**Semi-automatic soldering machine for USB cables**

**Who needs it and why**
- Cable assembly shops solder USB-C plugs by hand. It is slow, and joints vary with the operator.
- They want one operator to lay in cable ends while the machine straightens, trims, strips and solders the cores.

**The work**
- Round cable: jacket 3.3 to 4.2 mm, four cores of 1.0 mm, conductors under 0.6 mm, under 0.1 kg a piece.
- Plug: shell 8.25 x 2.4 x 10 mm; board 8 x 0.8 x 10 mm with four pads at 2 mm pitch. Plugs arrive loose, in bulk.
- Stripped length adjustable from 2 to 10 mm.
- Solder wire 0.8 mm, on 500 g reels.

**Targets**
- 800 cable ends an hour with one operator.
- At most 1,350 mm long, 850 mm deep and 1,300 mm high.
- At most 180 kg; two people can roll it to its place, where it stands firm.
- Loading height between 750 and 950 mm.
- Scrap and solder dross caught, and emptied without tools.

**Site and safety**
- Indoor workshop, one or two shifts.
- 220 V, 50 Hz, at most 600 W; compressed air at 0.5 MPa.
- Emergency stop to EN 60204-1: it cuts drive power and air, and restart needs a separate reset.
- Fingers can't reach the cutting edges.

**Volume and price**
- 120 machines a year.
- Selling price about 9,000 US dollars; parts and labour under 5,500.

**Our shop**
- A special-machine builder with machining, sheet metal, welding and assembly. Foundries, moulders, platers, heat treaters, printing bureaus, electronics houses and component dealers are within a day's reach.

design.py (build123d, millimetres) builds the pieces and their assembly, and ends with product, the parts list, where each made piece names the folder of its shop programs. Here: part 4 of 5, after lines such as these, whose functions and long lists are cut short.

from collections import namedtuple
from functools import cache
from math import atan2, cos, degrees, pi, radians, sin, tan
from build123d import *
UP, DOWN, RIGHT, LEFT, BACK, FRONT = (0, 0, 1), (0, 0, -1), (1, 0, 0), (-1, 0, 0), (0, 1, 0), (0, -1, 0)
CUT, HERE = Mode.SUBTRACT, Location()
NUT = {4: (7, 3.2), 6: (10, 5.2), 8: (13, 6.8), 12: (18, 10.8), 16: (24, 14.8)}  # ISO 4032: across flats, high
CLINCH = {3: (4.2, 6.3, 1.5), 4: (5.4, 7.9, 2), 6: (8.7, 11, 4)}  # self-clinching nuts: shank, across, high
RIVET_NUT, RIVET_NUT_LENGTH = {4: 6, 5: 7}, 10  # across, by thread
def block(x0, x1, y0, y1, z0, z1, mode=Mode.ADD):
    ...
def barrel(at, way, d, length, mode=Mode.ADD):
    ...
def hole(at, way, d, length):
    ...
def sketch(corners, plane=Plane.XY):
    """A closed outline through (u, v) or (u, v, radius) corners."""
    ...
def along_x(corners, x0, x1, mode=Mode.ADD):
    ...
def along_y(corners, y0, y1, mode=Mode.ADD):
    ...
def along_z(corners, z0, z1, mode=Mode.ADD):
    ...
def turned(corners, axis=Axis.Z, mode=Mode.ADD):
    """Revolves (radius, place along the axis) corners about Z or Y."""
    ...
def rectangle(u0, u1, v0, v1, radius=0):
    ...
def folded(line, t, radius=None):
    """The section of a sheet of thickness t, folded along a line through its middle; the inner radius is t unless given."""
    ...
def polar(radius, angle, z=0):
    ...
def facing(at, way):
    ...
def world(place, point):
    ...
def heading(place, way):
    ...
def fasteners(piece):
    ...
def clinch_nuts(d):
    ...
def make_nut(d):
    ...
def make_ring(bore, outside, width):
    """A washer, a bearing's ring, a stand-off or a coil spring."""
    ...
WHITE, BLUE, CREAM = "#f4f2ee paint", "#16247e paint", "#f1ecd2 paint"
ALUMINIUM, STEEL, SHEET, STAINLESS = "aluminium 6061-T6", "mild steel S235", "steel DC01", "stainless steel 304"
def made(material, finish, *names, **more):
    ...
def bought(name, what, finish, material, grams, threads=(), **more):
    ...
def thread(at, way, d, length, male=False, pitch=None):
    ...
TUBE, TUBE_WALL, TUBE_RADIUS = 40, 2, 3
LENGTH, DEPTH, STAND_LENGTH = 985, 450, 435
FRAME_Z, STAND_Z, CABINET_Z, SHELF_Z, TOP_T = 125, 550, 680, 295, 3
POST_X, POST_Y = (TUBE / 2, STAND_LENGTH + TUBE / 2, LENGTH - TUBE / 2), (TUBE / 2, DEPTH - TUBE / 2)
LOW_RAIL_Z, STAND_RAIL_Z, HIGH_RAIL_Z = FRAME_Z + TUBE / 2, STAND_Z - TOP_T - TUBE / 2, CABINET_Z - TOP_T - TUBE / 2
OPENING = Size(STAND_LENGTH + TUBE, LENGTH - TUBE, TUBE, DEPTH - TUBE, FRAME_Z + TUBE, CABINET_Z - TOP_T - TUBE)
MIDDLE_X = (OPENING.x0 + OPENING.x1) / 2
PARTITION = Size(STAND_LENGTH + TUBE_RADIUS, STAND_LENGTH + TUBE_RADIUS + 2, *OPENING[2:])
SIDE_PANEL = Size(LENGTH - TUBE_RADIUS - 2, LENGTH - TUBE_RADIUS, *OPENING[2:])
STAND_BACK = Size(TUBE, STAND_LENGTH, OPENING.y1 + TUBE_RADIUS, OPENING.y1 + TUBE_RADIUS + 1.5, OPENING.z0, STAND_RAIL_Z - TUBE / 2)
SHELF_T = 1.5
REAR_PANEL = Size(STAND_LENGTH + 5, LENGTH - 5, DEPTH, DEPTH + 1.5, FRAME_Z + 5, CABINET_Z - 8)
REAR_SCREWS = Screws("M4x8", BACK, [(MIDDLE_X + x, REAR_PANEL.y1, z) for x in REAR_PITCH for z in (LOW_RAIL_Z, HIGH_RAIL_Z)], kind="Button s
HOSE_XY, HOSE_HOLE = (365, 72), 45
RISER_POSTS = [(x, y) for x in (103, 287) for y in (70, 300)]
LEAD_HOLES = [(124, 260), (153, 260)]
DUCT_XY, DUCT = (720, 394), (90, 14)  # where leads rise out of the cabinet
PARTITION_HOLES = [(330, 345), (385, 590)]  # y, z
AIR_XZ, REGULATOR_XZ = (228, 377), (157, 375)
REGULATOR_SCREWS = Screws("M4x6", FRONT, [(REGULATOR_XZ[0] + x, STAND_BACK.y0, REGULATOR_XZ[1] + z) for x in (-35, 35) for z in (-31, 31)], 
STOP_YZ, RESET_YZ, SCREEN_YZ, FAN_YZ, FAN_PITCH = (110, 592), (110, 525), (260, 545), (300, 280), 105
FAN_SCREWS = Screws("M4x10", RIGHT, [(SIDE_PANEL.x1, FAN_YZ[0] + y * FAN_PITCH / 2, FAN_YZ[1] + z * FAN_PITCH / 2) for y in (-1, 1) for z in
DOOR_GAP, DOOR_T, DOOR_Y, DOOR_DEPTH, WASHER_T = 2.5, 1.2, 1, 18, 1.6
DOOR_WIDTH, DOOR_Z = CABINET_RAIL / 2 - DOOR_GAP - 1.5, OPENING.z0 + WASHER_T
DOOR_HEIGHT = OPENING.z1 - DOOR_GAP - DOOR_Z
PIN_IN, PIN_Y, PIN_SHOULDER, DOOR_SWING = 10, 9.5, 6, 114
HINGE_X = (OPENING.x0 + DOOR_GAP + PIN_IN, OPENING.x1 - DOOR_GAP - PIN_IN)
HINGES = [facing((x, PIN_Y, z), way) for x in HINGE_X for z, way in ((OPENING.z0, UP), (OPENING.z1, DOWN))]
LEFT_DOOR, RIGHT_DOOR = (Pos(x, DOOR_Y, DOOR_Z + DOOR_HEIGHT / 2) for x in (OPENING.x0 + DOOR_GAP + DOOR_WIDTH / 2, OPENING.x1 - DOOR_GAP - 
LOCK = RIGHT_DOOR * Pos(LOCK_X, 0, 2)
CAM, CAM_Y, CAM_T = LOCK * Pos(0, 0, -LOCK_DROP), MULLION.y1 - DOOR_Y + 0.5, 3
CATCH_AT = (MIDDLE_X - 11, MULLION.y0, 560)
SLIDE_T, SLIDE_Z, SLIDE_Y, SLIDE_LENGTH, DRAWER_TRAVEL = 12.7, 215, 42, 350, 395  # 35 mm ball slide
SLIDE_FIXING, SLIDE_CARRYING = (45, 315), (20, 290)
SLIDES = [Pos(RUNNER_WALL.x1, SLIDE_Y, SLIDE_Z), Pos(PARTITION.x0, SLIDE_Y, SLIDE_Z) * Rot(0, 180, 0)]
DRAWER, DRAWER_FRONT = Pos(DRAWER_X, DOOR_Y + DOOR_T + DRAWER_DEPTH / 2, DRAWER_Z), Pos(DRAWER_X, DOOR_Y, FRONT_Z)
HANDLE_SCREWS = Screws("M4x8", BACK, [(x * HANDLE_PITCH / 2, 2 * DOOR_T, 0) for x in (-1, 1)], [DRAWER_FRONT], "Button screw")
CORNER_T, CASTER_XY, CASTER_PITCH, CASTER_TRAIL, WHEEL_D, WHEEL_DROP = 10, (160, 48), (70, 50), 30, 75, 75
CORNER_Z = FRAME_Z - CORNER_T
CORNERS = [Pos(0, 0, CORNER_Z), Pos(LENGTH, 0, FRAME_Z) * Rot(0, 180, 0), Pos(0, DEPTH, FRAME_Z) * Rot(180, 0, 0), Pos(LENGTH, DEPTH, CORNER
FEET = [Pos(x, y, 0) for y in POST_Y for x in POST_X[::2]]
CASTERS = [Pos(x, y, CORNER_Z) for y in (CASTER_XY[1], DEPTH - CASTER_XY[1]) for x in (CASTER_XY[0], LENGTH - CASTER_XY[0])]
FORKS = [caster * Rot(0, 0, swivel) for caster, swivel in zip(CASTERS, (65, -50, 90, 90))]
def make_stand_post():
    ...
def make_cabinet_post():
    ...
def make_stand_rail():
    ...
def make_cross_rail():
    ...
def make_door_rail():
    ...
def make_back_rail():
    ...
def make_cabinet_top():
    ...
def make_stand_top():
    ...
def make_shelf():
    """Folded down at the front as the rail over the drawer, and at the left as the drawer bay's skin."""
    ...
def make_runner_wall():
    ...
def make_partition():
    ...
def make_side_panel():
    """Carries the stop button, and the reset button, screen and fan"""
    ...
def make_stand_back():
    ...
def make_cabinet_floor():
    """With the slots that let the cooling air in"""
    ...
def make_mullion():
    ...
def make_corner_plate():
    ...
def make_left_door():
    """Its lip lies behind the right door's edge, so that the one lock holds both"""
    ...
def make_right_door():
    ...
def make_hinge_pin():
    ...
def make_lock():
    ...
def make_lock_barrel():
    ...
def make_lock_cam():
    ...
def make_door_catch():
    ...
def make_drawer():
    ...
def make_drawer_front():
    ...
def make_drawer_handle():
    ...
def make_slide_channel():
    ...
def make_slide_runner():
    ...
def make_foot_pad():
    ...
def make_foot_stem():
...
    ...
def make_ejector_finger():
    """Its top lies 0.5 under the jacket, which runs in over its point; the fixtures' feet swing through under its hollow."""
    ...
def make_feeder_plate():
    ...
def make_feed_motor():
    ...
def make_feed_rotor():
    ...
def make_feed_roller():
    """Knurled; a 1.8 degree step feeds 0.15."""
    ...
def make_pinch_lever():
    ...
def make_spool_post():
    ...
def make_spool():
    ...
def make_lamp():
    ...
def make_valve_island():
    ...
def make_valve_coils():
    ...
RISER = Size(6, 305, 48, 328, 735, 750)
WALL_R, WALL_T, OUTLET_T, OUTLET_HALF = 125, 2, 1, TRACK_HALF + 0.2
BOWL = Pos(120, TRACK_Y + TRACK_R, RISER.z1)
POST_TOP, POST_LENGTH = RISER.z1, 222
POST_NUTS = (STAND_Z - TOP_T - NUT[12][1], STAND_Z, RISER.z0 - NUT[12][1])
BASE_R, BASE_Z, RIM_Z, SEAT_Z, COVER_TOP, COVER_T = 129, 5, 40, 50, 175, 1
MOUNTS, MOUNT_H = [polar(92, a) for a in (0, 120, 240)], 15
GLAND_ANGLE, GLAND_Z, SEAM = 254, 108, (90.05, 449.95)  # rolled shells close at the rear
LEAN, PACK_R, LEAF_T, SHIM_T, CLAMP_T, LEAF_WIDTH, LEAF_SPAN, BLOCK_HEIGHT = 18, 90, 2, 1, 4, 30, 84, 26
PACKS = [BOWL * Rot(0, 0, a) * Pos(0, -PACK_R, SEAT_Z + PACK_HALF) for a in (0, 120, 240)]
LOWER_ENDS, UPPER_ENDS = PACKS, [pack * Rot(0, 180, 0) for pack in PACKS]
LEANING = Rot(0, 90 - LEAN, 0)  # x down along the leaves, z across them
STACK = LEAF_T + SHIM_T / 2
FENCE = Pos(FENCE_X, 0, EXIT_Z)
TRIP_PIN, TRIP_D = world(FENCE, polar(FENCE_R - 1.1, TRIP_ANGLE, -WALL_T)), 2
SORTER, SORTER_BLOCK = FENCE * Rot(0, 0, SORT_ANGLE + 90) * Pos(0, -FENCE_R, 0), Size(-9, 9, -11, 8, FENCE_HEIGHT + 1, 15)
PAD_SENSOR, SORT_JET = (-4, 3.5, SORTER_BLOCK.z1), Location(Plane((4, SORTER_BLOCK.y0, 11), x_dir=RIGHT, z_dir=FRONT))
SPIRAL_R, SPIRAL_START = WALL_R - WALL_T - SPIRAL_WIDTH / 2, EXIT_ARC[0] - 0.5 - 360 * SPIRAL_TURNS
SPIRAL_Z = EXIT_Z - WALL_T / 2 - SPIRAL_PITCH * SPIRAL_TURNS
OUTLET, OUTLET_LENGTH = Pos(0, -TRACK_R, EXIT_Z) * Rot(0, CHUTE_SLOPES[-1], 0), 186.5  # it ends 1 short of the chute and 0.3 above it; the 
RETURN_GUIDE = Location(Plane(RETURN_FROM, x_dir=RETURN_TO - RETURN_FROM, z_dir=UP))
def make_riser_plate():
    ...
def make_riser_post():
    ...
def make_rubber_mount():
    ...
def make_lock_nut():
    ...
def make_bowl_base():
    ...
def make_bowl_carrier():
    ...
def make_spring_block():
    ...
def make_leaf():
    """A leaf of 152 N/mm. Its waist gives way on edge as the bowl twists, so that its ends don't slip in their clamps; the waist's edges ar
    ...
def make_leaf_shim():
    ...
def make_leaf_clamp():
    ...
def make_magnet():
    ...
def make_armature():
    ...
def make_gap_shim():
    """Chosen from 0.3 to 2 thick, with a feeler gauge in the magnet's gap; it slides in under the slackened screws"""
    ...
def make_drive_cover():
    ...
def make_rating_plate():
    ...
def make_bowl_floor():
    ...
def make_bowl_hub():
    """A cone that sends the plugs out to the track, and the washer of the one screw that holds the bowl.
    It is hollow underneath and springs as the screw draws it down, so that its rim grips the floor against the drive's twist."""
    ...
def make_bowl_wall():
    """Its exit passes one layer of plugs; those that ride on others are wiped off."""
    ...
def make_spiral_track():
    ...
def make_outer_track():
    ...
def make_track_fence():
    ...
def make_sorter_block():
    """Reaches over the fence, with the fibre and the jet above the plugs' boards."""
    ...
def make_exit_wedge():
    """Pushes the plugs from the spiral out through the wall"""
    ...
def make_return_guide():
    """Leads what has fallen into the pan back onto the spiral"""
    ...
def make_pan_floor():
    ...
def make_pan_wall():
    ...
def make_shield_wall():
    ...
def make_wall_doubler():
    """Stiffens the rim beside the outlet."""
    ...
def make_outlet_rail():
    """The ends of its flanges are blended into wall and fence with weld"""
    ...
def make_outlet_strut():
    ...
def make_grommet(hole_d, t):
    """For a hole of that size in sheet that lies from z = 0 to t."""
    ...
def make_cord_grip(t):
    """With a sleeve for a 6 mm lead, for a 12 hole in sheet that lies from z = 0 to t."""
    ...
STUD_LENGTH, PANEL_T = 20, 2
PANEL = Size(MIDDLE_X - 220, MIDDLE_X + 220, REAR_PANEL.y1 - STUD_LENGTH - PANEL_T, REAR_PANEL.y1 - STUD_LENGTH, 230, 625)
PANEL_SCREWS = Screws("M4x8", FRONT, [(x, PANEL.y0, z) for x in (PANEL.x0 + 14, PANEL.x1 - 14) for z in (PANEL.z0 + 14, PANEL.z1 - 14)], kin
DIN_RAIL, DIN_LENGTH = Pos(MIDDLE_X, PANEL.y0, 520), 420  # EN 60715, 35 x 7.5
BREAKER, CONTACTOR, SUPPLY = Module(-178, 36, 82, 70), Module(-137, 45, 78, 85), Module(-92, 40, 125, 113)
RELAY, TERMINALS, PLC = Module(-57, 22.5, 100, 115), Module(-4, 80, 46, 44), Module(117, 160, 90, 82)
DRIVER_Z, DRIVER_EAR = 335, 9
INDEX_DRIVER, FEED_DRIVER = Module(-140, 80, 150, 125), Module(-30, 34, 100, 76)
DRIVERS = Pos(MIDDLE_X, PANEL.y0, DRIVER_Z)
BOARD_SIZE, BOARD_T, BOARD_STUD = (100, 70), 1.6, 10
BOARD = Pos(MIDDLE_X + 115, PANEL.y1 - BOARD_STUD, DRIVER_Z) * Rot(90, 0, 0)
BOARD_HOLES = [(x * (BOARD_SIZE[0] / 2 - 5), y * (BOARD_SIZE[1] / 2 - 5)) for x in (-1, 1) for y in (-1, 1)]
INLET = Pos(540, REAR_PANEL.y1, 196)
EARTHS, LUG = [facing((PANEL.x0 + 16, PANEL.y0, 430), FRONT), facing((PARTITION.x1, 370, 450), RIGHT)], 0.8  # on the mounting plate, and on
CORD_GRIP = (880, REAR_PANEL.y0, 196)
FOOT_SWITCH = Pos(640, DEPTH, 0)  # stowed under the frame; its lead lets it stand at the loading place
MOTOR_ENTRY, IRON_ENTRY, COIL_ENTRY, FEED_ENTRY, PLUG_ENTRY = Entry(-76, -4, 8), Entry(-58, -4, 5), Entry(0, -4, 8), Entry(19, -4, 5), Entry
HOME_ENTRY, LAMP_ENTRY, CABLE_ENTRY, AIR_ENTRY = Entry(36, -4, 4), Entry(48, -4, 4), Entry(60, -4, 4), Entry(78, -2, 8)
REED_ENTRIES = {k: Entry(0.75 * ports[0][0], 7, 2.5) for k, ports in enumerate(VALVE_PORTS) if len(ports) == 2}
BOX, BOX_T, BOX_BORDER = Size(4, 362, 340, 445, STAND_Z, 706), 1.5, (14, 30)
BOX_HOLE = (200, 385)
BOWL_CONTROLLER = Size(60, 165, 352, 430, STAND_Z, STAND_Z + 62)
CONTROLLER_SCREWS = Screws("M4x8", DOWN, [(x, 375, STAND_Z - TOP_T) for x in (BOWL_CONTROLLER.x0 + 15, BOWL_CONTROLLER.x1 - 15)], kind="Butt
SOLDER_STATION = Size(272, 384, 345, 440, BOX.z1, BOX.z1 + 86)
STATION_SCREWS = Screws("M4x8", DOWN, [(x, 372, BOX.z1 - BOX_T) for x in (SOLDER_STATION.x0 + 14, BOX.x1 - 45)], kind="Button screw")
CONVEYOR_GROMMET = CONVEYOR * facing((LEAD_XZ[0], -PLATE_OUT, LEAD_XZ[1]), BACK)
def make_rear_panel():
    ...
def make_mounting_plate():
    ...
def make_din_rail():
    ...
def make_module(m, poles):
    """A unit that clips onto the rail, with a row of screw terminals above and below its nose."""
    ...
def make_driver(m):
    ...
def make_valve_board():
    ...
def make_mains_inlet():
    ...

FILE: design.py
@cache
def make_earth_lug():
    with BuildPart() as lug:
        along_z(rectangle(-4, 16, -4, 4, 3.9), 0, LUG)
        barrel((7, 0, 2), RIGHT, 4, 9)
        hole((0, 0, 0), UP, 4.3, LUG)
    return lug.part


def make_duct_grommet():
    """Shuts the slot in the cabinet's top, and seals round each lead."""
    with BuildPart() as grommet:
        for lip, z0, z1 in ((0, -TOP_T, 0), (1.2, -TOP_T - 1.5, -TOP_T), (1.5, 0, 2)):
            along_z(rectangle(-DUCT[0] - lip, DUCT[0] + lip, -DUCT[1] - lip, DUCT[1] + lip, 12 + lip), z0, z1)
        for x, y, d in (MOTOR_ENTRY, IRON_ENTRY, COIL_ENTRY, FEED_ENTRY, PLUG_ENTRY, HOME_ENTRY, LAMP_ENTRY, CABLE_ENTRY, AIR_ENTRY, *REED_ENTRIES.values()):
            hole((x, y, 2), DOWN, d, TOP_T + 3.5)
    return grommet.part


def make_fan():
    with BuildPart() as fan:
        along_x(rectangle(FAN_YZ[0] - 60, FAN_YZ[0] + 60, FAN_YZ[1] - 60, FAN_YZ[1] + 60, 6), SIDE_PANEL.x0 - 25, SIDE_PANEL.x0)
        hole((SIDE_PANEL.x0, *FAN_YZ), LEFT, 114, 25)
        barrel((SIDE_PANEL.x0 - 2, *FAN_YZ), LEFT, 42, 21)
        for k in range(7):
            extrude(Pos(SIDE_PANEL.x0 - 12.5, *FAN_YZ) * Rot(k * 360 / 7, 0, 0) * sketch([(-9, -9), (-7.5, -9), (9, 9), (7.5, 9)]), 57.5, dir=UP)
        FAN_SCREWS.tap(14)
    return fan.part


@cache
def make_stop_switch():
    with BuildPart() as switch:
        barrel((0, 0, -2), DOWN, 30, 44)
        hole((0, 0, -2), DOWN, 22, 14)
    return switch.part


def make_stop_plate():
    return make_ring(22.3, 52, 1.5)


def make_stop_button():
    with BuildPart() as button:
        turned([(0, -14), (11, -14), (11, 1.5), (15, 1.5), (15, 9), (10, 9), (10, 15), (20, 15), (20, 22, 5), (0, 24)])
    return button.part


def make_reset_button():
    with BuildPart() as button:
        turned([(0, -14), (11, -14), (11, 0), (14.5, 0), (14.5, 9, 1.5), (11.5, 9), (11.5, 8), (0, 8)])
    return button.part


def make_foot_switch():
    with BuildPart() as pedal:
        along_y(rectangle(-60, 60, 0, 95, 8), -75, 75)
        along_y(rectangle(-57, 57, 3, 92, 5), -75, 45, CUT)
        along_x([(-65, 3), (45, 3), (45, 35), (-65, 18, 4)], -38, 38)
        barrel((0, 75, 15), BACK, 14, 15)
    return pedal.part


def make_screen():
    with BuildPart() as screen:
        along_x(rectangle(-102, 102, -73, 73, 4), 0, 5)
        block(-32, 0, -95.8, 95.8, -68.8, 68.8)
        block(4.5, 5, -77, 77, -43, 43, CUT)
    return screen.part


def make_regulator():
    with BuildPart() as regulator:
        block(-44, 44, 0, 5, -40, 40)
        block(-24, 24, 5, 47, -18, 22)
        with Locations((0, 26, 0)):
            Cylinder(16, 130)
        barrel((0, 47, 2), BACK, 40, 16)
        barrel((-42, 26, 2), RIGHT, 15, 84)  # G1/4, for 8 mm tube
        for x, _, z in REGULATOR_SCREWS.seats:
            hole((x - REGULATOR_XZ[0], 0, z - REGULATOR_XZ[1]), BACK, 4, 5)
    return regulator.part


def make_box_hood():
    x0, x1, y0, y1, z0, z1 = BOX
    t = BOX_T / 2
    with BuildPart() as hood:
        along_y(folded([(x0 + t, z0), (x0 + t, z1 - t), (x1 - t, z1 - t), (x1 - t, z0)], BOX_T), y0, y1)
        STATION_SCREWS.clear()
    return hood.part


def make_box_front():
    x0, x1, y0, _, z0, z1 = BOX
    side, top = BOX_BORDER
    with BuildPart() as front:
        along_y([(x0, z0), (x0 + side, z0), (x0 + side, z1 - top, 2), (x1 - 2 * side, z1 - top, 2), (x1 - 2 * side, z0), (x1, z0), (x1, z1, 3), (x0, z1, 3)], y0 - BOX_T, y0)
        hole(((x0 + x1) / 2, y0, z1 - top / 2), FRONT, 6, BOX_T)
    return front.part


def make_box_back():
    x0, x1, _, y1, z0, z1 = BOX
    with BuildPart() as back:
        along_y([(x0, z0), (x1, z0), (x1, z1, 3), (x0, z1, 3)], y1, y1 + BOX_T)
    return back.part


def bench_unit(size, screws):
    """A case with a display and a knob, tapped underneath."""
    x0, x1, y0, _, z0, z1 = size
    along_y(rectangle(x0, x1, z0, z1, 4), *size[2:4])
    block(x0 + 12, x1 - 40, y0, y0 + 1.5, z1 - 30, z1 - 10, CUT)
    barrel((x1 - 20, y0, z1 - 22), FRONT, 18, 8)
    screws.tap(10)


def make_bowl_controller():
    with BuildPart() as unit:
        bench_unit(BOWL_CONTROLLER, CONTROLLER_SCREWS)
    return unit.part


def make_soldering_station():
    with BuildPart() as unit:
        bench_unit(SOLDER_STATION, STATION_SCREWS)
    return unit.part


# ---------------------------------------------------------------- Cables and tubes

BLACK, GREY = "black rubber", "grey plastic"
VALVE_OF = {EJECTOR: 1, ESCAPE: 2, LIFT: 3, INSERT: 4, IRON: 5, BLADES: 8, STRIPPER: 9, CLAMP: 10, PULL: 11}
RIDES_ON = {BLADES: "strip slide", CLAMP: "pull slide"}
TUBE_WAYS = {  # for the front and the rear port: how far the tube leaves straight, and its corners on the way to the valve
    EJECTOR: [(20, (551, 245, 769), (575, 270, 800)), (20, (545, 262, 743), (562, 300, 785))],
    ESCAPE: [(42, (577, 240, 764), (600, 256, 825)), (36, (579, 244, 736), (622, 246, 736), (630, 256, 835))],
    LIFT: [(28, (722, -65, 938), (724, 70, 942), (712, 170, 950)), (28, (640, -66, 948), (732, -50, 946), (732, 70, 950), (718, 180, 958))],
    INSERT: [(60,), (28,)],
    IRON: [(50, (655, 150, 905)), (60, (660, 175, 915))],
    BLADES: [(36, (752, -21, 934), (750, 70, 942), (750, 170, 948)), (30, (742, -15, 938), (742, 70, 950), (744, 180, 958))],
    STRIPPER: [(55,), (24,)],
    CLAMP: [(45, (935, 130, 885), (900, 290, 870)), (55, (945, 130, 870), (905, 310, 860))],
    PULL: [(60, (895, 290, 835)), (28, (885, 305, 828))],
}
LEAD_RUN_Y, DUCT_RISE = 290, 615  # where leads cross in front of the units, and where they turn up into the slot
JETS = [STRIP * SCRAP_JET, BOWL * SORTER * SORT_JET]


def lead(d, finish, *corners, starts_on="frame", carried=1):
    """Runs in arcs along a line of corners; so many of its points are carried by the body that it starts on."""
    points = [Vector(c) for c in corners]
    legs = [b - a for a, b in zip(points, points[1:])]
    room = [leg.length / (1 if k in (0, len(legs) - 1) else 2) for k, leg in enumerate(legs)]
    route = [(points[0], legs[0])]
    for k, corner in enumerate(points[1:-1]):
        route += [(corner + leg.normalized() * side * min(room[k:k + 2]), leg) for side, leg in ((-1, legs[k]), (1, legs[k + 1]))]
    route.append((points[-1], legs[-1]))
    route = [route[0]] + [b for a, b in zip(route, route[1:]) if (b[0] - a[0]).length > 0.5]
    return {"d": d, "finish": finish, "through": [[starts_on if k < carried else "frame", list(at), list(way.normalized())] for k, (at, way) in enumerate(route)]}


def straight(at, way, length):
    return [tuple(at), tuple(Vector(at) + Vector(way) * length)]


def into(at, way, length):
    return straight(at, way, length)[::-1]


def into_valve(k, port, z):
    x, y, top = world(ISLAND, VALVE_PORTS[k][port])
    return [(x, y, z), (x, y, top - 6)]


def air_tube(c, port):
    place, (out, *corners) = c.place * c.ports[port], TUBE_WAYS[c][port]
    line = [*straight(world(place, THROTTLE_OUT), heading(place, RIGHT), out), *corners]
    return lead(4, BLACK, *line, *into_valve(VALVE_OF[c], port, min(line[-1][2] + 12 * port, 880)), starts_on=RIDES_ON.get(c, "frame"), carried=2)


def jet_tube(n, out):
    return straight(world(JETS[n], THROTTLE_OUT), heading(JETS[n], RIGHT), out)


def under_chute(y):
    """Tied along under the outlet rail and the chute, y from their middle."""
    return [world(BOWL * OUTLET, (40, y, -5)), world(BOWL * OUTLET, (OUTLET_LENGTH - 20, y, -5)), world(SOLDER * on_chute(3, 0), (0, y, -5))]

def terminal(m, side, k=0, out=25):
    """Out of a unit's top (side 1) or bottom (-1), k poles right of its middle."""
    z = DRIVER_Z if m in (INDEX_DRIVER, FEED_DRIVER) else DIN_RAIL.position.Z
    return straight((MIDDLE_X + m.x + 7 * k, PANEL.y0 - 0.5 * m.deep, z + side * m.high / 2), (0, 0, side), out)


def earth(n, out):
    return straight(world(EARTHS[n], (16, 0, LUG + 2)), heading(EARTHS[n], RIGHT), out)


def link(d, finish, start, end, *corners):
    return lead(d, finish, *start, *corners, *end[::-1])


def down_duct(entry, z):
    return [(DUCT_XY[0] + entry.x, DUCT_XY[1] + entry.y, height) for height in (z, CABINET_Z - TOP_T - 4, DUCT_RISE)]


def reed_lead(c):
    """A twin lead from a cylinder's two reed switches, along the rear port's tube, and on to the PLC."""
    k, place, (out, *corners) = VALVE_OF[c], c.place * Pos(0, 0, 11) * c.ports[1], TUBE_WAYS[c][1]
    line = [*straight(place.position, heading(place, UP), 13), world(place, (THROTTLE_OUT[0] + out, 0, 13)), *[(x + 4, y, z + 4) for x, y, z in corners]]
    x = world(ISLAND, VALVE_PORTS[k][1])[0] + 5
    return lead(2.5, GREY, *line, (x, 330, min(line[-1][2] + 20, 890)), *down_duct(REED_ENTRIES[k], 790), *terminal(PLC, 1, k - 9, 30)[::-1], starts_on=RIDES_ON.get(c, "frame"), carried=3)


def through_partition(hole_at, y, z, left=30, right=40):
    (hole_y, hole_z), x = PARTITION_HOLES[hole_at], PARTITION.x0
    return [(x + right, hole_y + y, hole_z + z), (x - left, hole_y + y, hole_z + z)]


def down_and_up(lead_hole, x, z):
    """Down through the stand's top, and up again to the bowl controller's side."""
    (hole_x, hole_y), box_x, box_y, low = LEAD_HOLES[lead_hole], BOX_HOLE[0] + x, BOX_HOLE[1] - 7 * (1 - lead_hole), 470 + 15 * lead_hole - 2 * x
    return [(hole_x + x, hole_y, STAND_Z + 35), (hole_x + x, hole_y, low), (box_x, box_y, low), (box_x, box_y, z), (BOWL_CONTROLLER.x1, box_y, z)]


if __name__ == "__main__":
    assembly = Compound(children=[
        *[Pos(POST_X[0], y, FRAME_Z) * Rot(0, -90, 0) * make_stand_post() for y in POST_Y],  # Stand post
        *[Pos(x, y, FRAME_Z) * Rot(0, -90, 0) * make_cabinet_post() for x in POST_X[1:] for y in POST_Y],  # Cabinet post
        *[Pos(TUBE, y, z) * make_stand_rail() for y in POST_Y for z in (LOW_RAIL_Z, STAND_RAIL_Z)],  # Stand rail
        *[Pos(x, TUBE, z) * Rot(0, 0, 90) * make_cross_rail() for x, high in zip(POST_X, (STAND_RAIL_Z, HIGH_RAIL_Z, HIGH_RAIL_Z)) for z in (LOW_RAIL_Z, high)],  # Cross rail
        Pos(OPENING.x0, POST_Y[0], LOW_RAIL_Z) * make_door_rail(),  # Door rail-1
        Pos(OPENING.x1, POST_Y[0], HIGH_RAIL_Z) * Rot(0, 180, 0) * make_door_rail(),  # Door rail-2
        *[Pos(OPENING.x0, POST_Y[1], z) * make_back_rail() for z in (LOW_RAIL_Z, HIGH_RAIL_Z)],  # Back rail
        make_cabinet_top(),  # Cabinet top-1
        make_stand_top(),  # Stand top-1
        make_shelf(),  # Shelf-1
        make_runner_wall(),  # Runner wall-1
        make_partition(),  # Partition-1
        make_side_panel(),  # Side panel-1
        make_stand_back(),  # Stand back-1
        make_cabinet_floor(),  # Cabinet floor-1
        make_mullion(),  # Mullion-1
        *[corner * make_corner_plate() for corner in CORNERS],  # Corner plate
        LEFT_DOOR * make_left_door(),  # Left door-1
        RIGHT_DOOR * make_right_door(),  # Right door-1
        *[hinge * Pos(0, 0, -RIVET_NUT_LENGTH) * make_ring(5, RIVET_NUT[5], RIVET_NUT_LENGTH) for hinge in HINGES],  # Rivet nut M5
        *[facing((x, DEPTH - RIVET_NUT_LENGTH, z), BACK) * make_ring(4, RIVET_NUT[4], RIVET_NUT_LENGTH) for x, _, z in REAR_SCREWS.seats],  # Rivet nut M4
        *clinch_nuts(3),  # Clinch nut M3
        *clinch_nuts(4),  # Clinch nut M4
        *clinch_nuts(6),  # Clinch nut M6
        *[hinge * make_hinge_pin() for hinge in HINGES],  # Hinge pin
        *[Pos(x, PIN_Y, z) * make_ring(6.4, 12, WASHER_T) for z in (OPENING.z0, DOOR_Z + DOOR_HEIGHT) for x in HINGE_X],  # Hinge washer
        LOCK * make_lock(),  # Lock-1
        CAM * make_lock_barrel(),  # Lock barrel-1
        CAM * make_lock_cam(),  # Lock cam-1
        Pos(CATCH_AT) * make_door_catch(),  # Door catch-1
        DRAWER * make_drawer(),  # Drawer-1
        DRAWER_FRONT * make_drawer_front(),  # Drawer front-1
        DRAWER_FRONT * make_drawer_handle(),  # Drawer handle-1
        *[slide * make_slide_channel() for slide in SLIDES],  # Slide channel
        *[slide * make_slide_runner() for slide in SLIDES],  # Slide runner
        *[foot * make_foot_pad() for foot in FEET],  # Foot pad
        *[foot * make_foot_stem() for foot in FEET],  # Foot stem
        *[foot * Pos(0, 0, CORNER_Z - NUT[16][1]) * make_nut(16) for foot in FEET],  # Nut M16
        *[caster * make_caster_plate() for caster in CASTERS],  # Caster plate
        *[fork * make_caster_fork() for fork in FORKS],  # Caster fork
        *[fork * Pos(CASTER_TRAIL, 0, -WHEEL_DROP) * make_caster_hub() for fork in FORKS],  # Caster hub
        *[fork * Pos(CASTER_TRAIL, 0, -WHEEL_DROP) * make_caster_tread() for fork in FORKS],  # Caster tread
        make_base_plate(),  # Base plate-1
        *[stand * make_conveyor_stand() for stand in STANDS],  # Conveyor stand
        *[stand * facing(at, way) * Pos(0, 0, -DOWEL_DEPTH) * make_dowel(DOWEL_D, DOWEL_LENGTH) for at, way in ((HANGER_DOWEL, FRONT), (DECK_DOWEL, UP)) for stand in STANDS],  # Stand dowel
        CONVEYOR * make_front_plate(),  # Front plate-1
        CONVEYOR * make_rear_plate(),  # Rear plate-1
        *[spacer * make_conveyor_spacer() for spacer in SPACERS],  # Conveyor spacer
        CONVEYOR * make_chain_bed(),  # Chain bed-1
        *[rail * make_guide_rail() for rail in GUIDE_RAILS],  # Guide rail
        CONVEYOR * make_key(),  # Key-1
        CONVEYOR * make_drive_sprocket(),  # Drive sprocket-1
        IDLER * make_idler_axle(),  # Idler axle-1
        *[IDLER * Rot(turn, 0, 0) * make_idler_sleeve() for turn in (0, 180)],  # Idler sleeve
        IDLER * make_idler_sprocket(),  # Idler sprocket-1
        *[IDLER * facing((0, side, 0), (0, side, 0)) * make_ring(BEARING_BORE, BEARING_SPLIT, BEARING_W) for side in (1, -1)],  # Bearing inner ring
        *[IDLER * facing((0, side, 0), (0, side, 0)) * make_ring(BEARING_SPLIT + 0.1, BEARING_D, BEARING_W) for side in (1, -1)],  # Bearing outer ring
        CONVEYOR * make_chain(),  # Chain-1
        *[half * make_chain_run() for half in CHAIN_HALVES],  # Chain run
        *[half * make_chain_wrap() for half in CHAIN_HALVES],  # Chain wrap
        *[fixture * make_fixture() for fixture in FIXTURES],  # Fixture
        *[fixture * make_fixture_jaw() for fixture in FIXTURES],  # Fixture jaw
        *[fixture * make_jaw_clamp() for fixture in FIXTURES],  # Jaw clamp
        MOTOR * make_index_motor(),  # Index motor-1
        MOTOR * make_index_motor_cap(),  # Index motor cap-1
        MOTOR * make_index_rotor(),  # Index rotor-1
        *[tensioner * make_tension_block() for tensioner in TENSIONERS],  # Tension block
        TENSIONERS[1] * make_wheel_cheek(),  # Wheel cheek-1
        IDLER * Rot(90, 0, 0) * make_wheel_band(),  # Wheel band-1
        CONVEYOR * make_cleat(),  # Cleat-1
        CONVEYOR * make_table(),  # Table-1
        *[bracket * make_table_bracket() for bracket in TABLE_BRACKETS],  # Table bracket
        make_end_guard(),  # End guard-1
        CONVEYOR * Pos(HOME_XZ[0], HOME_Y, HOME_XZ[1]) * make_home_sensor(),  # Home sensor-1
        make_deck(),  # Deck-1
        *[guide.place * make_ball_rail() for guide in Guide.every],  # Ball rail
        *[guide.place * Pos(guide.travel, 0, 0) * make_ball_carriage() for guide in Guide.every],  # Ball carriage
        PULL.place * make_cylinder(PULL),  # Pull cylinder-1
        PULL.rod_place * make_rod(PULL),  # Pull rod-1
        CLAMP.place * make_cylinder(CLAMP),  # Clamp cylinder-1
        CLAMP.rod_place * make_rod(CLAMP),  # Clamp rod-1
        STRIPPER.place * make_cylinder(STRIPPER),  # Strip cylinder-1
        STRIPPER.rod_place * make_rod(STRIPPER),  # Strip rod-1
        BLADES.place * make_cylinder(BLADES),  # Blade cylinder-1
        BLADES.rod_place * make_rod(BLADES),  # Blade rod-1
        BLADES.place * Pos(0, 0, -BLADES.length - BLADES.spring_length) * make_return_spring(BLADES),  # Blade spring-1
        INSERT.place * make_cylinder(INSERT),  # Insertion cylinder-1
        INSERT.rod_place * make_rod(INSERT),  # Insertion rod-1
        ESCAPE.place * make_cylinder(ESCAPE),  # Escapement cylinder-1
        ESCAPE.rod_place * make_rod(ESCAPE),  # Escapement rod-1
        IRON.place * make_cylinder(IRON),  # Iron cylinder-1
        IRON.rod_place * make_rod(IRON),  # Iron rod-1
        IRON.place * Pos(0, 0, -IRON.length - IRON.spring_length) * make_return_spring(IRON),  # Iron spring-1
        LIFT.place * make_cylinder(LIFT),  # Nozzle cylinder-1
        LIFT.rod_place * make_rod(LIFT),  # Nozzle rod-1
        EJECTOR.place * make_cylinder(EJECTOR),  # Ejector cylinder-1
        EJECTOR.rod_place * make_rod(EJECTOR),  # Ejector rod-1
        *[c.place * port * make_throttle(c.throttle) for c in AirCylinder.every if c is not BLADES for port in c.ports],  # Throttle
        *[BLADES.place * port * make_throttle(BLADES.throttle) for port in BLADES.ports],  # Large throttle
        *[jet * make_throttle("Throttle") for jet in JETS],  # Jet throttle
        *[station * Pos(0, PAD_Y, DECK_Z) * make_cylinder_pad() for station in (COMB, SOLDER)],  # Cylinder pad
        STRIP * Pos(0, PAD_Y, DECK_Z) * make_strip_pad(),  # Strip pad-1
        COMB * make_pull_slide(),  # Pull slide-1
        COMB * make_comb_arm(),  # Comb arm-1
        COMB * make_comb(),  # Comb-1
        COMB * make_comb_rest(),  # Comb rest-1
        STRIP * make_strip_slide(),  # Strip slide-1
        STRIP * make_strip_head(),  # Strip head-1
        STRIP * make_blade_ram(),  # Blade ram-1
        *[seat * make_trim_blade() for seat in BLADE_SEATS],  # Trim blade
        *[seat * Pos(*xy, min(way * STRIP_LENGTH, 0) + BLADE_T) * make_blade_spacer() for seat, way in zip(BLADE_SEATS, STACKS) for xy in BLADE_HOLES],  # Blade spacer
        *[BLADE_SEATS[1] * Pos(*xy, BLADE_T) * make_ring(3.1, 6, BLADE_SHIM) for xy in BLADE_HOLES],  # Blade shim
        *[seat * Pos(0, 0, way * STRIP_LENGTH) * make_strip_blade() for seat, way in zip(BLADE_SEATS, STACKS)],  # Strip blade
        STRIP * make_blade_shield(),  # Blade shield-1
        STRIP * make_scrap_chute(),  # Scrap chute-1
        JETS[0] * make_scrap_insert(),  # Scrap insert-1
        Pos((TRAY.x0 + TRAY.x1) / 2, (TRAY.y0 + TRAY.y1) / 2, TRAY.z0) * Rot(90, 0, 0) * make_scrap_tray(),  # Scrap tray-1
        FLUX * make_flux_box(),  # Flux box-1
        FLUX * Pos(0, FLUX_Y, FLUX_TOP) * make_flux_wick(),  # Flux wick-1
        CABLE_SENSOR * make_cable_sensor(),  # Cable sensor-1
        SOLDER * make_nest_slide(),  # Nest slide-1
        SOLDER * make_nest(),  # Nest-1
        SOLDER * make_nest_cover(),  # Nest cover-1
        SOLDER * Pos(PLUG_SENSOR) * make_plug_sensor(),  # Plug sensor-1
        SOLDER * make_board_rest(),  # Board rest-1
        SOLDER * make_track_block(),  # Track block-1
        SOLDER * GATE * make_plug_gate(),  # Plug gate-1
        SOLDER * make_gate_arm(),  # Gate arm-1
        SOLDER * make_chute_floor(),  # Chute floor-1
        SOLDER * make_chute_cover(),  # Chute cover-1
        *[clip * make_cover_clip() for clip in CLIPS],  # Cover clip
        SOLDER * make_chute_cheek(),  # Chute cheek-1
        SOLDER * make_rear_cheek(),  # Rear cheek-1
        SOLDER * EYE * make_eye_bracket(),  # Eye bracket-1
        *[SOLDER * EYE * Rot(turn, 0, 0) * Pos(0, 0, EYE_REACH + 1) * make_fibre_head() for turn in (0, 180)],  # Fibre head
        *[SOLDER * EYE * Rot(turn, 0, 0) * Pos(0, 0, EYE_REACH - 1 - NUT[4][1]) * make_nut(4) for turn in (0, 180)],  # Fibre nut
        SOLDER * make_iron_column(),  # Iron column-1
        SOLDER * make_iron_slide(),  # Iron slide-1
        SOLDER * make_iron_holder(),  # Iron holder-1
        SOLDER * make_iron_cap(),  # Iron cap-1
        *[SOLDER * Pos(x, FLOAT_Y, IRON_SLIDE.z1 - 50) * make_dowel(6, 50) for x in FLOAT_PINS],  # Float pin
        SOLDER * Pos(SPRING_X, FLOAT_Y, HOLDER.z1 - SPRING_DEPTH) * make_float_spring(),  # Float spring-1
        SOLDER * Pos(0, IRON_Y, TIP_Z) * make_iron_handle(),  # Iron handle-1
        SOLDER * Pos(0, IRON_Y, TIP_Z) * make_iron_heater(),  # Iron heater-1
        SOLDER * Pos(0, IRON_Y, TIP_Z) * make_tip(),  # Tip-1
        *[arm * make_bridge_arm() for arm in ARMS],  # Bridge arm
        SOLDER * make_bridge(),  # Bridge-1
        SOLDER * make_press_bar(),  # Press bar-1
        SOLDER * make_finger_guard(),  # Finger guard-1
        SOLDER * make_nozzle_block(),  # Nozzle block-1
        SOLDER * Pos(*PILOT_XY, 0) * make_locating_pin(),  # Locating pin-1
        SOLDER * Pos(*GUIDE_XY, NOZZLE_BLOCK.z0 + 1) * make_dowel(6, 50),  # Guide pin-1
        SOLDER * make_solder_nozzle(),  # Solder nozzle-1
        SOLDER * Pos(NOZZLE_LINE[0]) * make_wire_union(),  # Wire union-1
        SOLDER * make_blow_nozzle(),  # Blow nozzle-1
        SOLDER * facing(BLOW_LINE[0], FRONT) * make_blow_union(),  # Blow union-1
        SOLDER * make_forming_blade(),  # Forming blade-1
        SOLDER * make_dross_bracket(),  # Dross bracket-1
        SOLDER * Pos(DROSS_X[1], IRON_Y, DROSS_Z) * make_dross_tube(),  # Dross tube-1
        make_hose(),  # Hose-1
        Pos(HOSE_START) * Pos(-12, 0, 0) * make_hose_clip(),  # Hose clip-1
        EJECT * make_ejector_slide(),  # Ejector slide-1
        EJECT * make_ejector_bar(),  # Ejector bar-1
        *[EJECT * Pos(0, y, 0) * make_ejector_finger() for y in FINGER_Y],  # Ejector finger
        FEEDER * make_feeder_plate(),  # Feeder plate-1
        FEEDER * facing((-FEEDER_HALF, WIRE_Y, WIRE_Z), LEFT) * make_wire_fitting(),  # Wire fitting-1
        FEEDER * make_feed_motor(),  # Feed motor-1
        FEEDER * make_feed_rotor(),  # Feed rotor-1
        FEEDER * make_feed_roller(),  # Feed roller-1
        FEEDER * make_pinch_lever(),  # Pinch lever-1
        FEEDER * facing((0, WIRE_Y - 2, PINCH_Z), BACK) * make_ring(3, 5.2, 4),  # Pinch inner ring-1
        FEEDER * facing((0, WIRE_Y - 2, PINCH_Z), BACK) * make_ring(5.6, 10, 4),  # Pinch outer ring-1
        SPOOL * make_spool_post(),  # Spool post-1
        SPOOL * make_nut(8),  # Spool nut-1
        SPOOL * Pos(0, 0, NUT[8][1]) * make_spool(),  # Spool-1
        Pos(*LAMP_XY, BASE.z1) * make_lamp(),  # Lamp-1
        ISLAND * make_valve_island(),  # Valve island-1
        ISLAND * make_valve_coils(),  # Valve coils-1
        make_riser_plate(),  # Riser plate-1
        *[Pos(*xy, POST_TOP) * make_riser_post() for xy in RISER_POSTS],  # Riser post
        *[Pos(*xy, z) * make_nut(12) for z in POST_NUTS for xy in RISER_POSTS],  # Nut M12
        *[BOWL * Pos(at) * make_rubber_mount() for at in MOUNTS],  # Rubber mount
        *[BOWL * facing((x, y, RISER.z0 - RISER.z1), DOWN) * make_lock_nut() for x, y, _ in MOUNTS],  # Lock nut M8
        BOWL * make_bowl_base(),  # Bowl base-1
        BOWL * make_bowl_carrier(),  # Bowl carrier-1
        *[end * make_spring_block() for end in LOWER_ENDS + UPPER_ENDS],  # Spring block
        *[pack * LEANING * Pos(0, 0, z) * make_leaf() for pack in PACKS for z in (-STACK, SHIM_T / 2)],  # Leaf
        *[end * LEANING * Pos(LEAF_SPAN / 2, 0, -SHIM_T / 2) * make_leaf_shim() for end in LOWER_ENDS + UPPER_ENDS],  # Leaf shim
        *[end * LEANING * Pos(LEAF_SPAN / 2, 0, STACK) * make_leaf_clamp() for end in LOWER_ENDS + UPPER_ENDS],  # Leaf clamp
        BOWL * make_magnet(),  # Bowl magnet-1
        BOWL * make_armature(),  # Armature-1
        BOWL * make_gap_shim(),  # Gap shim-1
        BOWL * make_drive_cover(),  # Drive cover-1
        BOWL * make_rating_plate(),  # Rating plate-1

        BOWL * facing(polar(WALL_R - COVER_T - 0.2, GLAND_ANGLE, GLAND_Z), polar(1, GLAND_ANGLE)) * make_cord_grip(COVER_T + 0.2),  # Cover grommet-1
        BOWL * make_bowl_floor(),  # Bowl floor-1
        BOWL * make_bowl_hub(),  # Bowl hub-1
        BOWL * make_bowl_wall(),  # Bowl wall-1
        BOWL * Rot(0, 0, SPIRAL_START) * Pos(0, 0, SPIRAL_Z) * make_spiral_track(),  # Spiral track-1
        BOWL * make_outer_track(),  # Outer track-1
        BOWL * FENCE * make_track_fence(),  # Track fence-1
        BOWL * Pos(TRIP_PIN) * make_dowel(TRIP_D, 6),  # Trip pin-1
        BOWL * SORTER * make_sorter_block(),  # Sorter block-1
        BOWL * SORTER * Pos(PAD_SENSOR) * make_fibre_head(),  # Pad sensor-1
        BOWL * make_pan_floor(),  # Pan floor-1
        BOWL * make_pan_wall(),  # Pan wall-1
        BOWL * make_shield_wall(),  # Shield wall-1
        BOWL * make_wall_doubler(),  # Wall doubler-1
        BOWL * make_exit_wedge(),  # Exit wedge-1
        BOWL * RETURN_GUIDE * make_return_guide(),  # Return guide-1
        BOWL * OUTLET * make_outlet_rail(),  # Outlet rail-1
        BOWL * make_outlet_strut(),  # Outlet strut-1
        make_rear_panel(),  # Rear panel-1
        *[facing((x, REAR_PANEL.y1, z), FRONT) * make_ring(4, 7.1, STUD_LENGTH) for x, _, z in PANEL_SCREWS.seats],  # Panel stand-off
        make_mounting_plate(),  # Mounting plate-1
        DIN_RAIL * make_din_rail(),  # DIN rail-1
        DIN_RAIL * make_module(BREAKER, 2),  # Breaker-1
        DIN_RAIL * make_module(CONTACTOR, 4),  # Contactor-1
        DIN_RAIL * make_module(SUPPLY, 4),  # Power supply-1
        DIN_RAIL * make_module(RELAY, 3),  # Safety relay-1
        DIN_RAIL * make_module(TERMINALS, 12),  # Terminals-1
        DIN_RAIL * make_module(PLC, 20),  # PLC-1
        DRIVERS * make_driver(INDEX_DRIVER),  # Index driver-1
        DRIVERS * make_driver(FEED_DRIVER),  # Feed driver-1
        *[BOARD * Pos(x, y, -BOARD_STUD) * make_ring(3, 4.2, BOARD_STUD) for x, y in BOARD_HOLES],  # Board stand-off
        BOARD * make_valve_board(),  # Valve board-1
        INLET * make_mains_inlet(),  # Mains inlet-1
        *[earth * make_ring(4.3, 8, LUG) for earth in EARTHS],  # Earth lock washer
        *[earth * Pos(0, 0, LUG) * make_earth_lug() for earth in EARTHS],  # Earth lug
        Pos(*DUCT_XY, CABINET_Z) * make_duct_grommet(),  # Duct grommet-1
        make_fan(),  # Fan-1
        facing((SIDE_PANEL.x1, *STOP_YZ), RIGHT) * make_stop_switch(),  # Stop switch-1
        facing((SIDE_PANEL.x1, *STOP_YZ), RIGHT) * make_stop_plate(),  # Stop plate-1
        facing((SIDE_PANEL.x1, *STOP_YZ), RIGHT) * make_stop_button(),  # Stop button-1
        facing((SIDE_PANEL.x1, *RESET_YZ), RIGHT) * make_stop_switch(),  # Reset switch-1
        facing((SIDE_PANEL.x1, *RESET_YZ), RIGHT) * make_reset_button(),  # Reset button-1
        FOOT_SWITCH * make_foot_switch(),  # Foot switch-1
        facing(CORD_GRIP, BACK) * make_cord_grip(REAR_PANEL.y1 - REAR_PANEL.y0),  # Cord grip-1
        Pos(SIDE_PANEL.x1, *SCREEN_YZ) * make_screen(),  # Touch screen-1
        Pos(REGULATOR_XZ[0], STAND_BACK.y1, REGULATOR_XZ[1]) * make_regulator(),  # Filter regulator-1
        make_box_hood(),  # Box hood-1
        make_box_front(),  # Box front-1
        make_box_back(),  # Box back-1
        make_bowl_controller(),  # Bowl controller-1
        make_soldering_station(),  # Soldering station-1
        facing((AIR_XZ[0], STAND_BACK.y0, AIR_XZ[1]), BACK) * make_grommet(20, STAND_BACK.y1 - STAND_BACK.y0),  # Air grommet-1
        *[facing((PARTITION.x0, y, z), RIGHT) * make_grommet(34, PARTITION.x1 - PARTITION.x0) for y, z in PARTITION_HOLES],  # Partition grommet
        *[Pos(*xy, STAND_Z - TOP_T) * make_grommet(20, TOP_T) for xy in LEAD_HOLES],  # Lead grommet
        CONVEYOR_GROMMET * make_grommet(20, PLATE_T),  # Motor grommet-1
        Pos(*HOSE_XY, SHELF_Z - SHELF_T) * make_grommet(HOSE_HOLE, SHELF_T),  # Hose grommet-1
        *fasteners("Button screw M3x6"),  # Button screw M3x6
        *fasteners("Button screw M3x8"),  # Button screw M3x8
        *fasteners("Button screw M3x12"),  # Button screw M3x12
        *fasteners("Button screw M4x6"),  # Button screw M4x6
        *fasteners("Button screw M4x8"),  # Button screw M4x8
        *fasteners("Button screw M4x10"),  # Button screw M4x10
        *fasteners("Button screw M6x10"),  # Button screw M6x10
        *fasteners("Screw M3x5"),  # Screw M3x5
        *fasteners("Screw M3x6"),  # Screw M3x6
        *fasteners("Screw M3x8"),  # Screw M3x8
        *fasteners("Screw M3x10"),  # Screw M3x10
        *fasteners("Screw M3x12"),  # Screw M3x12
        *fasteners("Screw M3x14"),  # Screw M3x14
        *fasteners("Screw M3x16"),  # Screw M3x16
        *fasteners("Screw M3x20"),  # Screw M3x20
        *fasteners("Screw M3x22"),  # Screw M3x22
        *fasteners("Screw M4x8"),  # Screw M4x8
        *fasteners("Screw M4x10"),  # Screw M4x10
        *fasteners("Screw M4x12"),  # Screw M4x12
        *fasteners("Screw M4x16"),  # Screw M4x16
        *fasteners("Screw M4x20"),  # Screw M4x20
        *fasteners("Screw M4x30"),  # Screw M4x30
        *fasteners("Screw M4x35"),  # Screw M4x35
        *fasteners("Screw M5x16"),  # Screw M5x16
        *fasteners("Screw M5x20"),  # Screw M5x20
        *fasteners("Screw M5x35"),  # Screw M5x35
        *fasteners("Screw M5x40"),  # Screw M5x40
        *fasteners("Screw M6x8"),  # Screw M6x8
        *fasteners("Screw M6x16"),  # Screw M6x16
        *fasteners("Screw M6x20"),  # Screw M6x20
        *fasteners("Screw M6x25"),  # Screw M6x25
        *fasteners("Screw M6x50"),  # Screw M6x50
        *fasteners("Screw M6x70"),  # Screw M6x70
        *fasteners("Screw M8x12"),  # Screw M8x12
        *fasteners("Screw M8x20"),  # Screw M8x20
        *fasteners("Screw M8x40"),  # Screw M8x40
        *fasteners("Screw M8x100"),  # Screw M8x100
        *fasteners("Screw M10x35"),  # Screw M10x35
        *fasteners("Set screw M3x4"),  # Set screw M3x4
        *fasteners("Set screw M3x6"),  # Set screw M3x6
        *fasteners("Set screw M3x12"),  # Set screw M3x12
        *fasteners("Set screw M4x6"),  # Set screw M4x6
        *fasteners("Set screw M6x8"),  # Set screw M6x8
    ])

    product = {
        "name": "USB cable soldering machine",
        "yearly": 120,
        "pieces": {
            **made(STEEL, WHITE, "Stand post", "Cabinet post", "Stand rail", "Cross rail", "Door rail", "Back rail", "Corner plate", "Mullion"),
            **made(SHEET, WHITE, "Cabinet top", "Stand top", "Shelf", "Runner wall", "Partition", "Side panel", "Stand back", "Cabinet floor", "Left door", "Right door", "Drawer", "Drawer front"),
            **bought("Hinge pin", "shoulder screw 6 x 6, M5", "blackened steel", "steel", 4, [thread((0, 0, 0), DOWN, 5, 6, True)]),
            "Hinge washer": {"bought": "NYLON M6"},
            **{name: piece for d, across in RIVET_NUT.items() for name, piece in bought(f"Rivet nut M{d}", f"blind rivet nut M{d}, flush head, knurled, for a {across} hole", "zinc steel", "steel", round(0.3 * d, 1),
                [thread((0, 0, RIVET_NUT_LENGTH), DOWN, d, RIVET_NUT_LENGTH)]).items()},
            **{f"Clinch nut M{d}": {"bought": f"CLINCH M{d}"} for d in CLINCH},
            **bought("Lock", "flush cabinet cam lock 29 x 96 with clamp", "#4a4a4e paint", "zinc", 130),
            **bought("Lock barrel", "flush cabinet cam lock 29 x 96 with clamp", "chrome", "zinc", 35, [thread((0, CAM_Y + CAM_T, 0), FRONT, 6, 12)]),
            **bought("Lock cam", "flush cabinet cam lock 29 x 96 with clamp", "zinc steel", "steel", 20),
            **bought("Door catch", "pot magnet 12 with M4 stud", "zinc steel", "steel", 14, [thread((0, 0, 0), BACK, 4, 6, True)]),
            **bought("Drawer handle", "bow handle 108", "chrome", "stainless steel", 60, [thread((x, 0, 0), FRONT, 4, 8) for x, _, _ in HANDLE_SCREWS.seats]),
            **bought("Slide channel", "detachable ball bearing drawer slide 35 x 350 with hold-in detent", "zinc steel", "steel", 200),
            **bought("Slide runner", "detachable ball bearing drawer slide 35 x 350 with hold-in detent", "zinc steel", "steel", 140, [thread((SLIDE_T, y, 0), LEFT, 4, 8.2) for y in SLIDE_CARRYING]),
            **bought("Foot pad", "levelling foot 80, M16 x 120", "black plastic", "PA6-GF30", 120),
            **bought("Foot stem", "levelling foot 80, M16 x 120", "zinc steel", "steel", 220, [thread((0, 0, 150), DOWN, 16, 100, True)]),
            "Nut M16": {"bought": "ISO4032 M16"},
            **bought("Caster plate", "swivel caster 75 with brake, 100 kg", "zinc steel", "steel", 210),
            **bought("Caster fork", "swivel caster 75 with brake, 100 kg", "zinc steel", "steel", 290),
            **bought("Caster hub", "swivel caster 75 with brake, 100 kg", "grey plastic", "PP", 80),
            **bought("Caster tread", "swivel caster 75 with brake, 100 kg", "#b3202a plastic", "polyurethane", 60),
            **made(ALUMINIUM, "#1c1c1e paint", "Base plate"),
            **made(ALUMINIUM, "aluminium", "Conveyor stand", "Conveyor spacer", "Idler sleeve", "Tension block", "Cleat", "Table bracket"),
            **made(STEEL, "#55524f paint", "Front plate", "Rear plate"),
            **made("acetal (POM)", "black plastic", "Chain bed"),
            **made("steel C45", "steel", "Guide rail", "Idler axle"),
            "Stand dowel": {"bought": f"ISO2338 {DOWEL_D}x{DOWEL_LENGTH}"},
            **made("steel C45", "blackened steel", "Fixture"),
            **made("stainless spring steel 301", "stainless steel", "Fixture jaw", flexible=True),
            **made(STAINLESS, "stainless steel", "Jaw clamp"),
            **made("phenolic laminate", "#a8361c plastic", "Table"),
            **made(SHEET, "#6b563c paint", "Wheel cheek", "Wheel band"),
            **made(SHEET, "#4c5048 paint", "End guard"),
            **bought("Key", "parallel key DIN 6885 A 6 x 6 x 20", "steel", "steel", 5),
            **bought("Drive sprocket", "sprocket 08A, 24 teeth, bore 19 with keyway and five M6", "blackened steel", "steel", 560,
                     [thread((0, SPROCKET_SCREW.seats[0][1], 25), DOWN, 6, 12.7), *[thread(seat, FRONT, 6, 2 * SPROCKET_HALF) for seat, _ in FLAG_SCREWS.spots(CONVEYOR)]]),
            **bought("Idler sprocket", "idler sprocket 08A, 24 teeth, for two 6202", "blackened steel", "steel", 480),
            "Bearing inner ring": {"bought": "BEARING 6202"},
            "Bearing outer ring": {"bought": "BEARING 6202"},
            **bought("Chain", "roller chain 08A, 96 links, K1 attachment with M3 nuts at every sixth", "blackened steel", "steel", 460),
            **{name: piece for part, count, start in (("run", STEPS_A_RUN, 1), ("wrap", 2, -1)) for name, piece in bought(f"Chain {part}", "roller chain 08A, 96 links, K1 attachment with M3 nuts at every sixth", "blackened steel", "steel", 30 * count,
                [thread(world(place, (x, y, 0)), heading(place, DOWN), 3, 4.5) for place in chain_places(count, start) for x, y, _ in FIXTURE_SCREWS.seats]).items()},
            **bought("Index motor", "stepper motor 110 x 115, 8 N m, 4 A", "black paint", "steel", 3600),
            **bought("Index motor cap", "stepper motor 110 x 115, 8 N m, 4 A", "#e4e2e6 paint", "aluminium", 40),
            **bought("Index rotor", "stepper motor 110 x 115, 8 N m, 4 A", "steel", "steel", 1400),
            **bought("Home sensor", "inductive sensor M8 x 1, range 2, 24 V NPN", "chrome", "brass", 20, [thread((0, 0, 0), BACK, 8, PLATE_OUT - HOME_Y, True, 1)]),
            **bought("Ball rail", "linear guide MGN12H x 95", "steel", "steel", 62),
            **bought("Ball carriage", "linear guide MGN12H x 95", "steel", "steel", 54, [thread((x * CARRIAGE_PITCH / 2, y * CARRIAGE_PITCH / 2, GUIDE_HEIGHT), DOWN, 3, CARRIAGE_THREAD) for x in (-1, 1) for y in (-1, 1)]),
            **{name: piece for c in AirCylinder.every for name, piece in c.pieces().items()},
            **throttle("Throttle", "meter-out throttle elbow M5", "Throttle", 6),
            **throttle("Large throttle", "meter-out throttle elbow G1/8", "Large throttle", 14),
            **throttle("Jet throttle", "meter-in throttle elbow M5", "Throttle", 6),
            **made(ALUMINIUM, "aluminium", "Cylinder pad", "Strip pad", "Pull slide", "Comb arm", "Strip slide", "Nest slide", "Gate arm", "Iron column", "Iron slide", "Iron holder", "Iron cap",
                   "Bridge arm", "Finger guard", "Nozzle block", "Dross bracket", "Ejector slide", "Feeder plate", "Pinch lever"),
            **made(ALUMINIUM, "aluminium", "Strip head", threads=[thread((*BLADES.end[:2], STRIP_COLUMN.z1), UP, BLADES.nose, 10, pitch=BLADES.nose_pitch)]),
            **made(ALUMINIUM, "aluminium", "Blade ram", threads=[thread(BLADES.end, DOWN, BLADES.rod_thread, 10 + 2 * BLADES.rod_pitch, pitch=BLADES.rod_pitch)]),
            **made(ALUMINIUM, "aluminium", "Bridge", threads=[thread((*LIFT.end[:2], BRIDGE.z0), UP, LIFT.nose, 10, pitch=LIFT.nose_pitch)]),
            **made("tool steel O1", "steel", "Trim blade", "Strip blade", "Forming blade", "Plug gate"),
            **made("steel C45", "steel", "Track block", "Locating pin", "Feed roller"),
            **made(STAINLESS, "stainless steel", "Comb", "Comb rest", "Blade spacer", "Scrap tray", "Nest cover", "Board rest", "Chute floor", "Chute cover", "Cover clip", "Chute cheek", "Rear cheek", "Eye bracket",
                   "Press bar", "Solder nozzle", "Dross tube", "Ejector bar", "Ejector finger"),
            **made(STAINLESS, "stainless steel", "Nest", threads=[thread((*PLUG_SENSOR[:2], NEST.z0), UP, 4, TRACK_Z - NEST.z0, pitch=0.5)]),
            **made("PC", "clear", "Blade shield"),
            **made("PA12", "black plastic", "Scrap chute"),
            "Scrap insert": {"bought": f"INSERT M5x{INSERT_LENGTH}"},
            **made("steel C45", "nickel", "Spool post", threads=[thread((0, 0, -10), UP, 8, SPOOL_THREAD, True)]),
            "Spool nut": {"bought": "ISO4032 M8"},
            **made(ALUMINIUM, "aluminium", "Deck", threads=[thread(SPOOL.position, DOWN, 8, 12)]),
            **made("spring steel", "steel", "Float spring"),
            **made("copper", "copper", "Blow nozzle"),
            **bought("Tip", "four-tooth soldering tip for 2 mm pitch, M4; 200 um of iron on copper, chromed but for channel and teeth", "nickel", "copper", 6, [thread((0, 0, TIP_HEIGHT), DOWN, 4, 6.4)]),
            **made("acetal (POM)", "black plastic", "Flux box"),
            **bought("Blade shim", "shim ring DIN 988 3 x 6 x 0.2", "steel", "steel", 0.03),
            **bought("Cable sensor", "diffuse photoelectric sensor M12 x 1, range 100, 24 V NPN", "chrome", "brass", 30, [thread((0, 0, 0), DOWN, 12, 20, True, 1)]),
            **bought("Plug sensor", "inductive sensor M4 x 0.5, flush, range 0.8, 24 V NPN", "stainless steel", "stainless steel", 2, [thread((0, 0, 0), DOWN, 4, 12, True, 0.5)]),
            **bought("Wire union", "push-in reducing union for 3 and 2 mm tube, with a collet clamp at each end", "black plastic", "PBT", 1),
            **bought("Wire fitting", "push-in fitting M5 for 3 mm tube, bored through", "nickel", "brass", 3, [thread((0, 0, 0), DOWN, 5, LUG_T, True)]),
            **bought("Blow union", "push-in straight union for 4 mm tube, with a collet clamp at each end", "black plastic", "PBT", 4),
            "Fibre nut": {"bought": "ISO4032 M4"},
            **bought("Flux wick", "felt plug 12.5 x 23", "#d8d2a0 plastic", "felt", 1),
            **bought("Fibre head", "through-beam fibre head M4", "black plastic", "brass", 3, [thread((0, 0, 0), DOWN, 4, 6, True)]),
            **bought("Pad sensor", "coaxial reflective fibre head M4", "black plastic", "brass", 3, [thread((0, 0, 0), DOWN, 4, 6, True)]),
            "Float pin": {"bought": "ISO2338 6x50"},
            "Guide pin": {"bought": "ISO2338 6x50"},
            **bought("Iron handle", "high-frequency soldering iron 48 V 150 W with thermocouple", "black plastic", "PPS", 70),
            **bought("Iron heater", "high-frequency soldering iron 48 V 150 W with thermocouple", "stainless steel", "stainless steel", 22, [thread((0, 0, TIP_HEIGHT), DOWN, 4, 5, True)]),
            **bought("Hose", "corrugated hose 32 x 38", "black rubber", "silicone", 210),
            **bought("Hose clip", "worm drive hose clip 32 to 50", "blackened steel", "stainless steel", 20),
            **bought("Feed motor", "stepper motor NEMA 17 x 40, 0.4 N m, 1.5 A", "black paint", "steel", 220, [thread((x, FEEDER_T, z), BACK, 3, 5) for x, _, z in FEED_MOTOR_SCREWS.seats]),
            **bought("Feed rotor", "stepper motor NEMA 17 x 40, 0.4 N m, 1.5 A", "steel", "steel", 60),
            "Pinch inner ring": {"bought": "BEARING 623"},
            "Pinch outer ring": {"bought": "BEARING 623"},
            **bought("Spool", "reel of 0.8 solder wire, 500 g", "#2f9a5a plastic", "tin", 520),
            **bought("Lamp", "gooseneck LED machine lamp 24 V 3 W, M10 stud", "black plastic", "steel", 260, [thread((0, 0, 0), DOWN, 10, 12, True)]),
            **bought("Valve island", "valve island, nine 5/2 valves and three 3/2, 24 V 2.5 W, with silencers", "aluminium", "aluminium", 1800),
            **bought("Valve coils", "valve island, nine 5/2 valves and three 3/2, 24 V 2.5 W, with silencers", "black plastic", "PA6", 540),
            **made(ALUMINIUM, WHITE, "Riser plate"),
            "Riser post": {"bought": f"ROD M12x{POST_LENGTH}", "finish": "zinc steel"},
            "Nut M12": {"bought": "ISO4032 M12"},
            "Lock nut M8": {"bought": "ISO7040 M8"},
            **bought("Rubber mount", "rubber buffer 30 x 15, two M8 studs", "black rubber", "steel and rubber", 45, [thread((0, 0, 0), DOWN, 8, 25, True), thread((0, 0, MOUNT_H), UP, 8, 12, True)]),
            **made("cast iron", "#232126 paint", "Bowl base"),
            **made(ALUMINIUM, "aluminium", "Bowl carrier", "Bowl hub"),
            **made(STEEL, "blackened steel", "Spring block", "Leaf clamp"),
            **made(STAINLESS, "stainless steel", "Leaf shim", "Gap shim", "Wall doubler", "Outlet rail"),
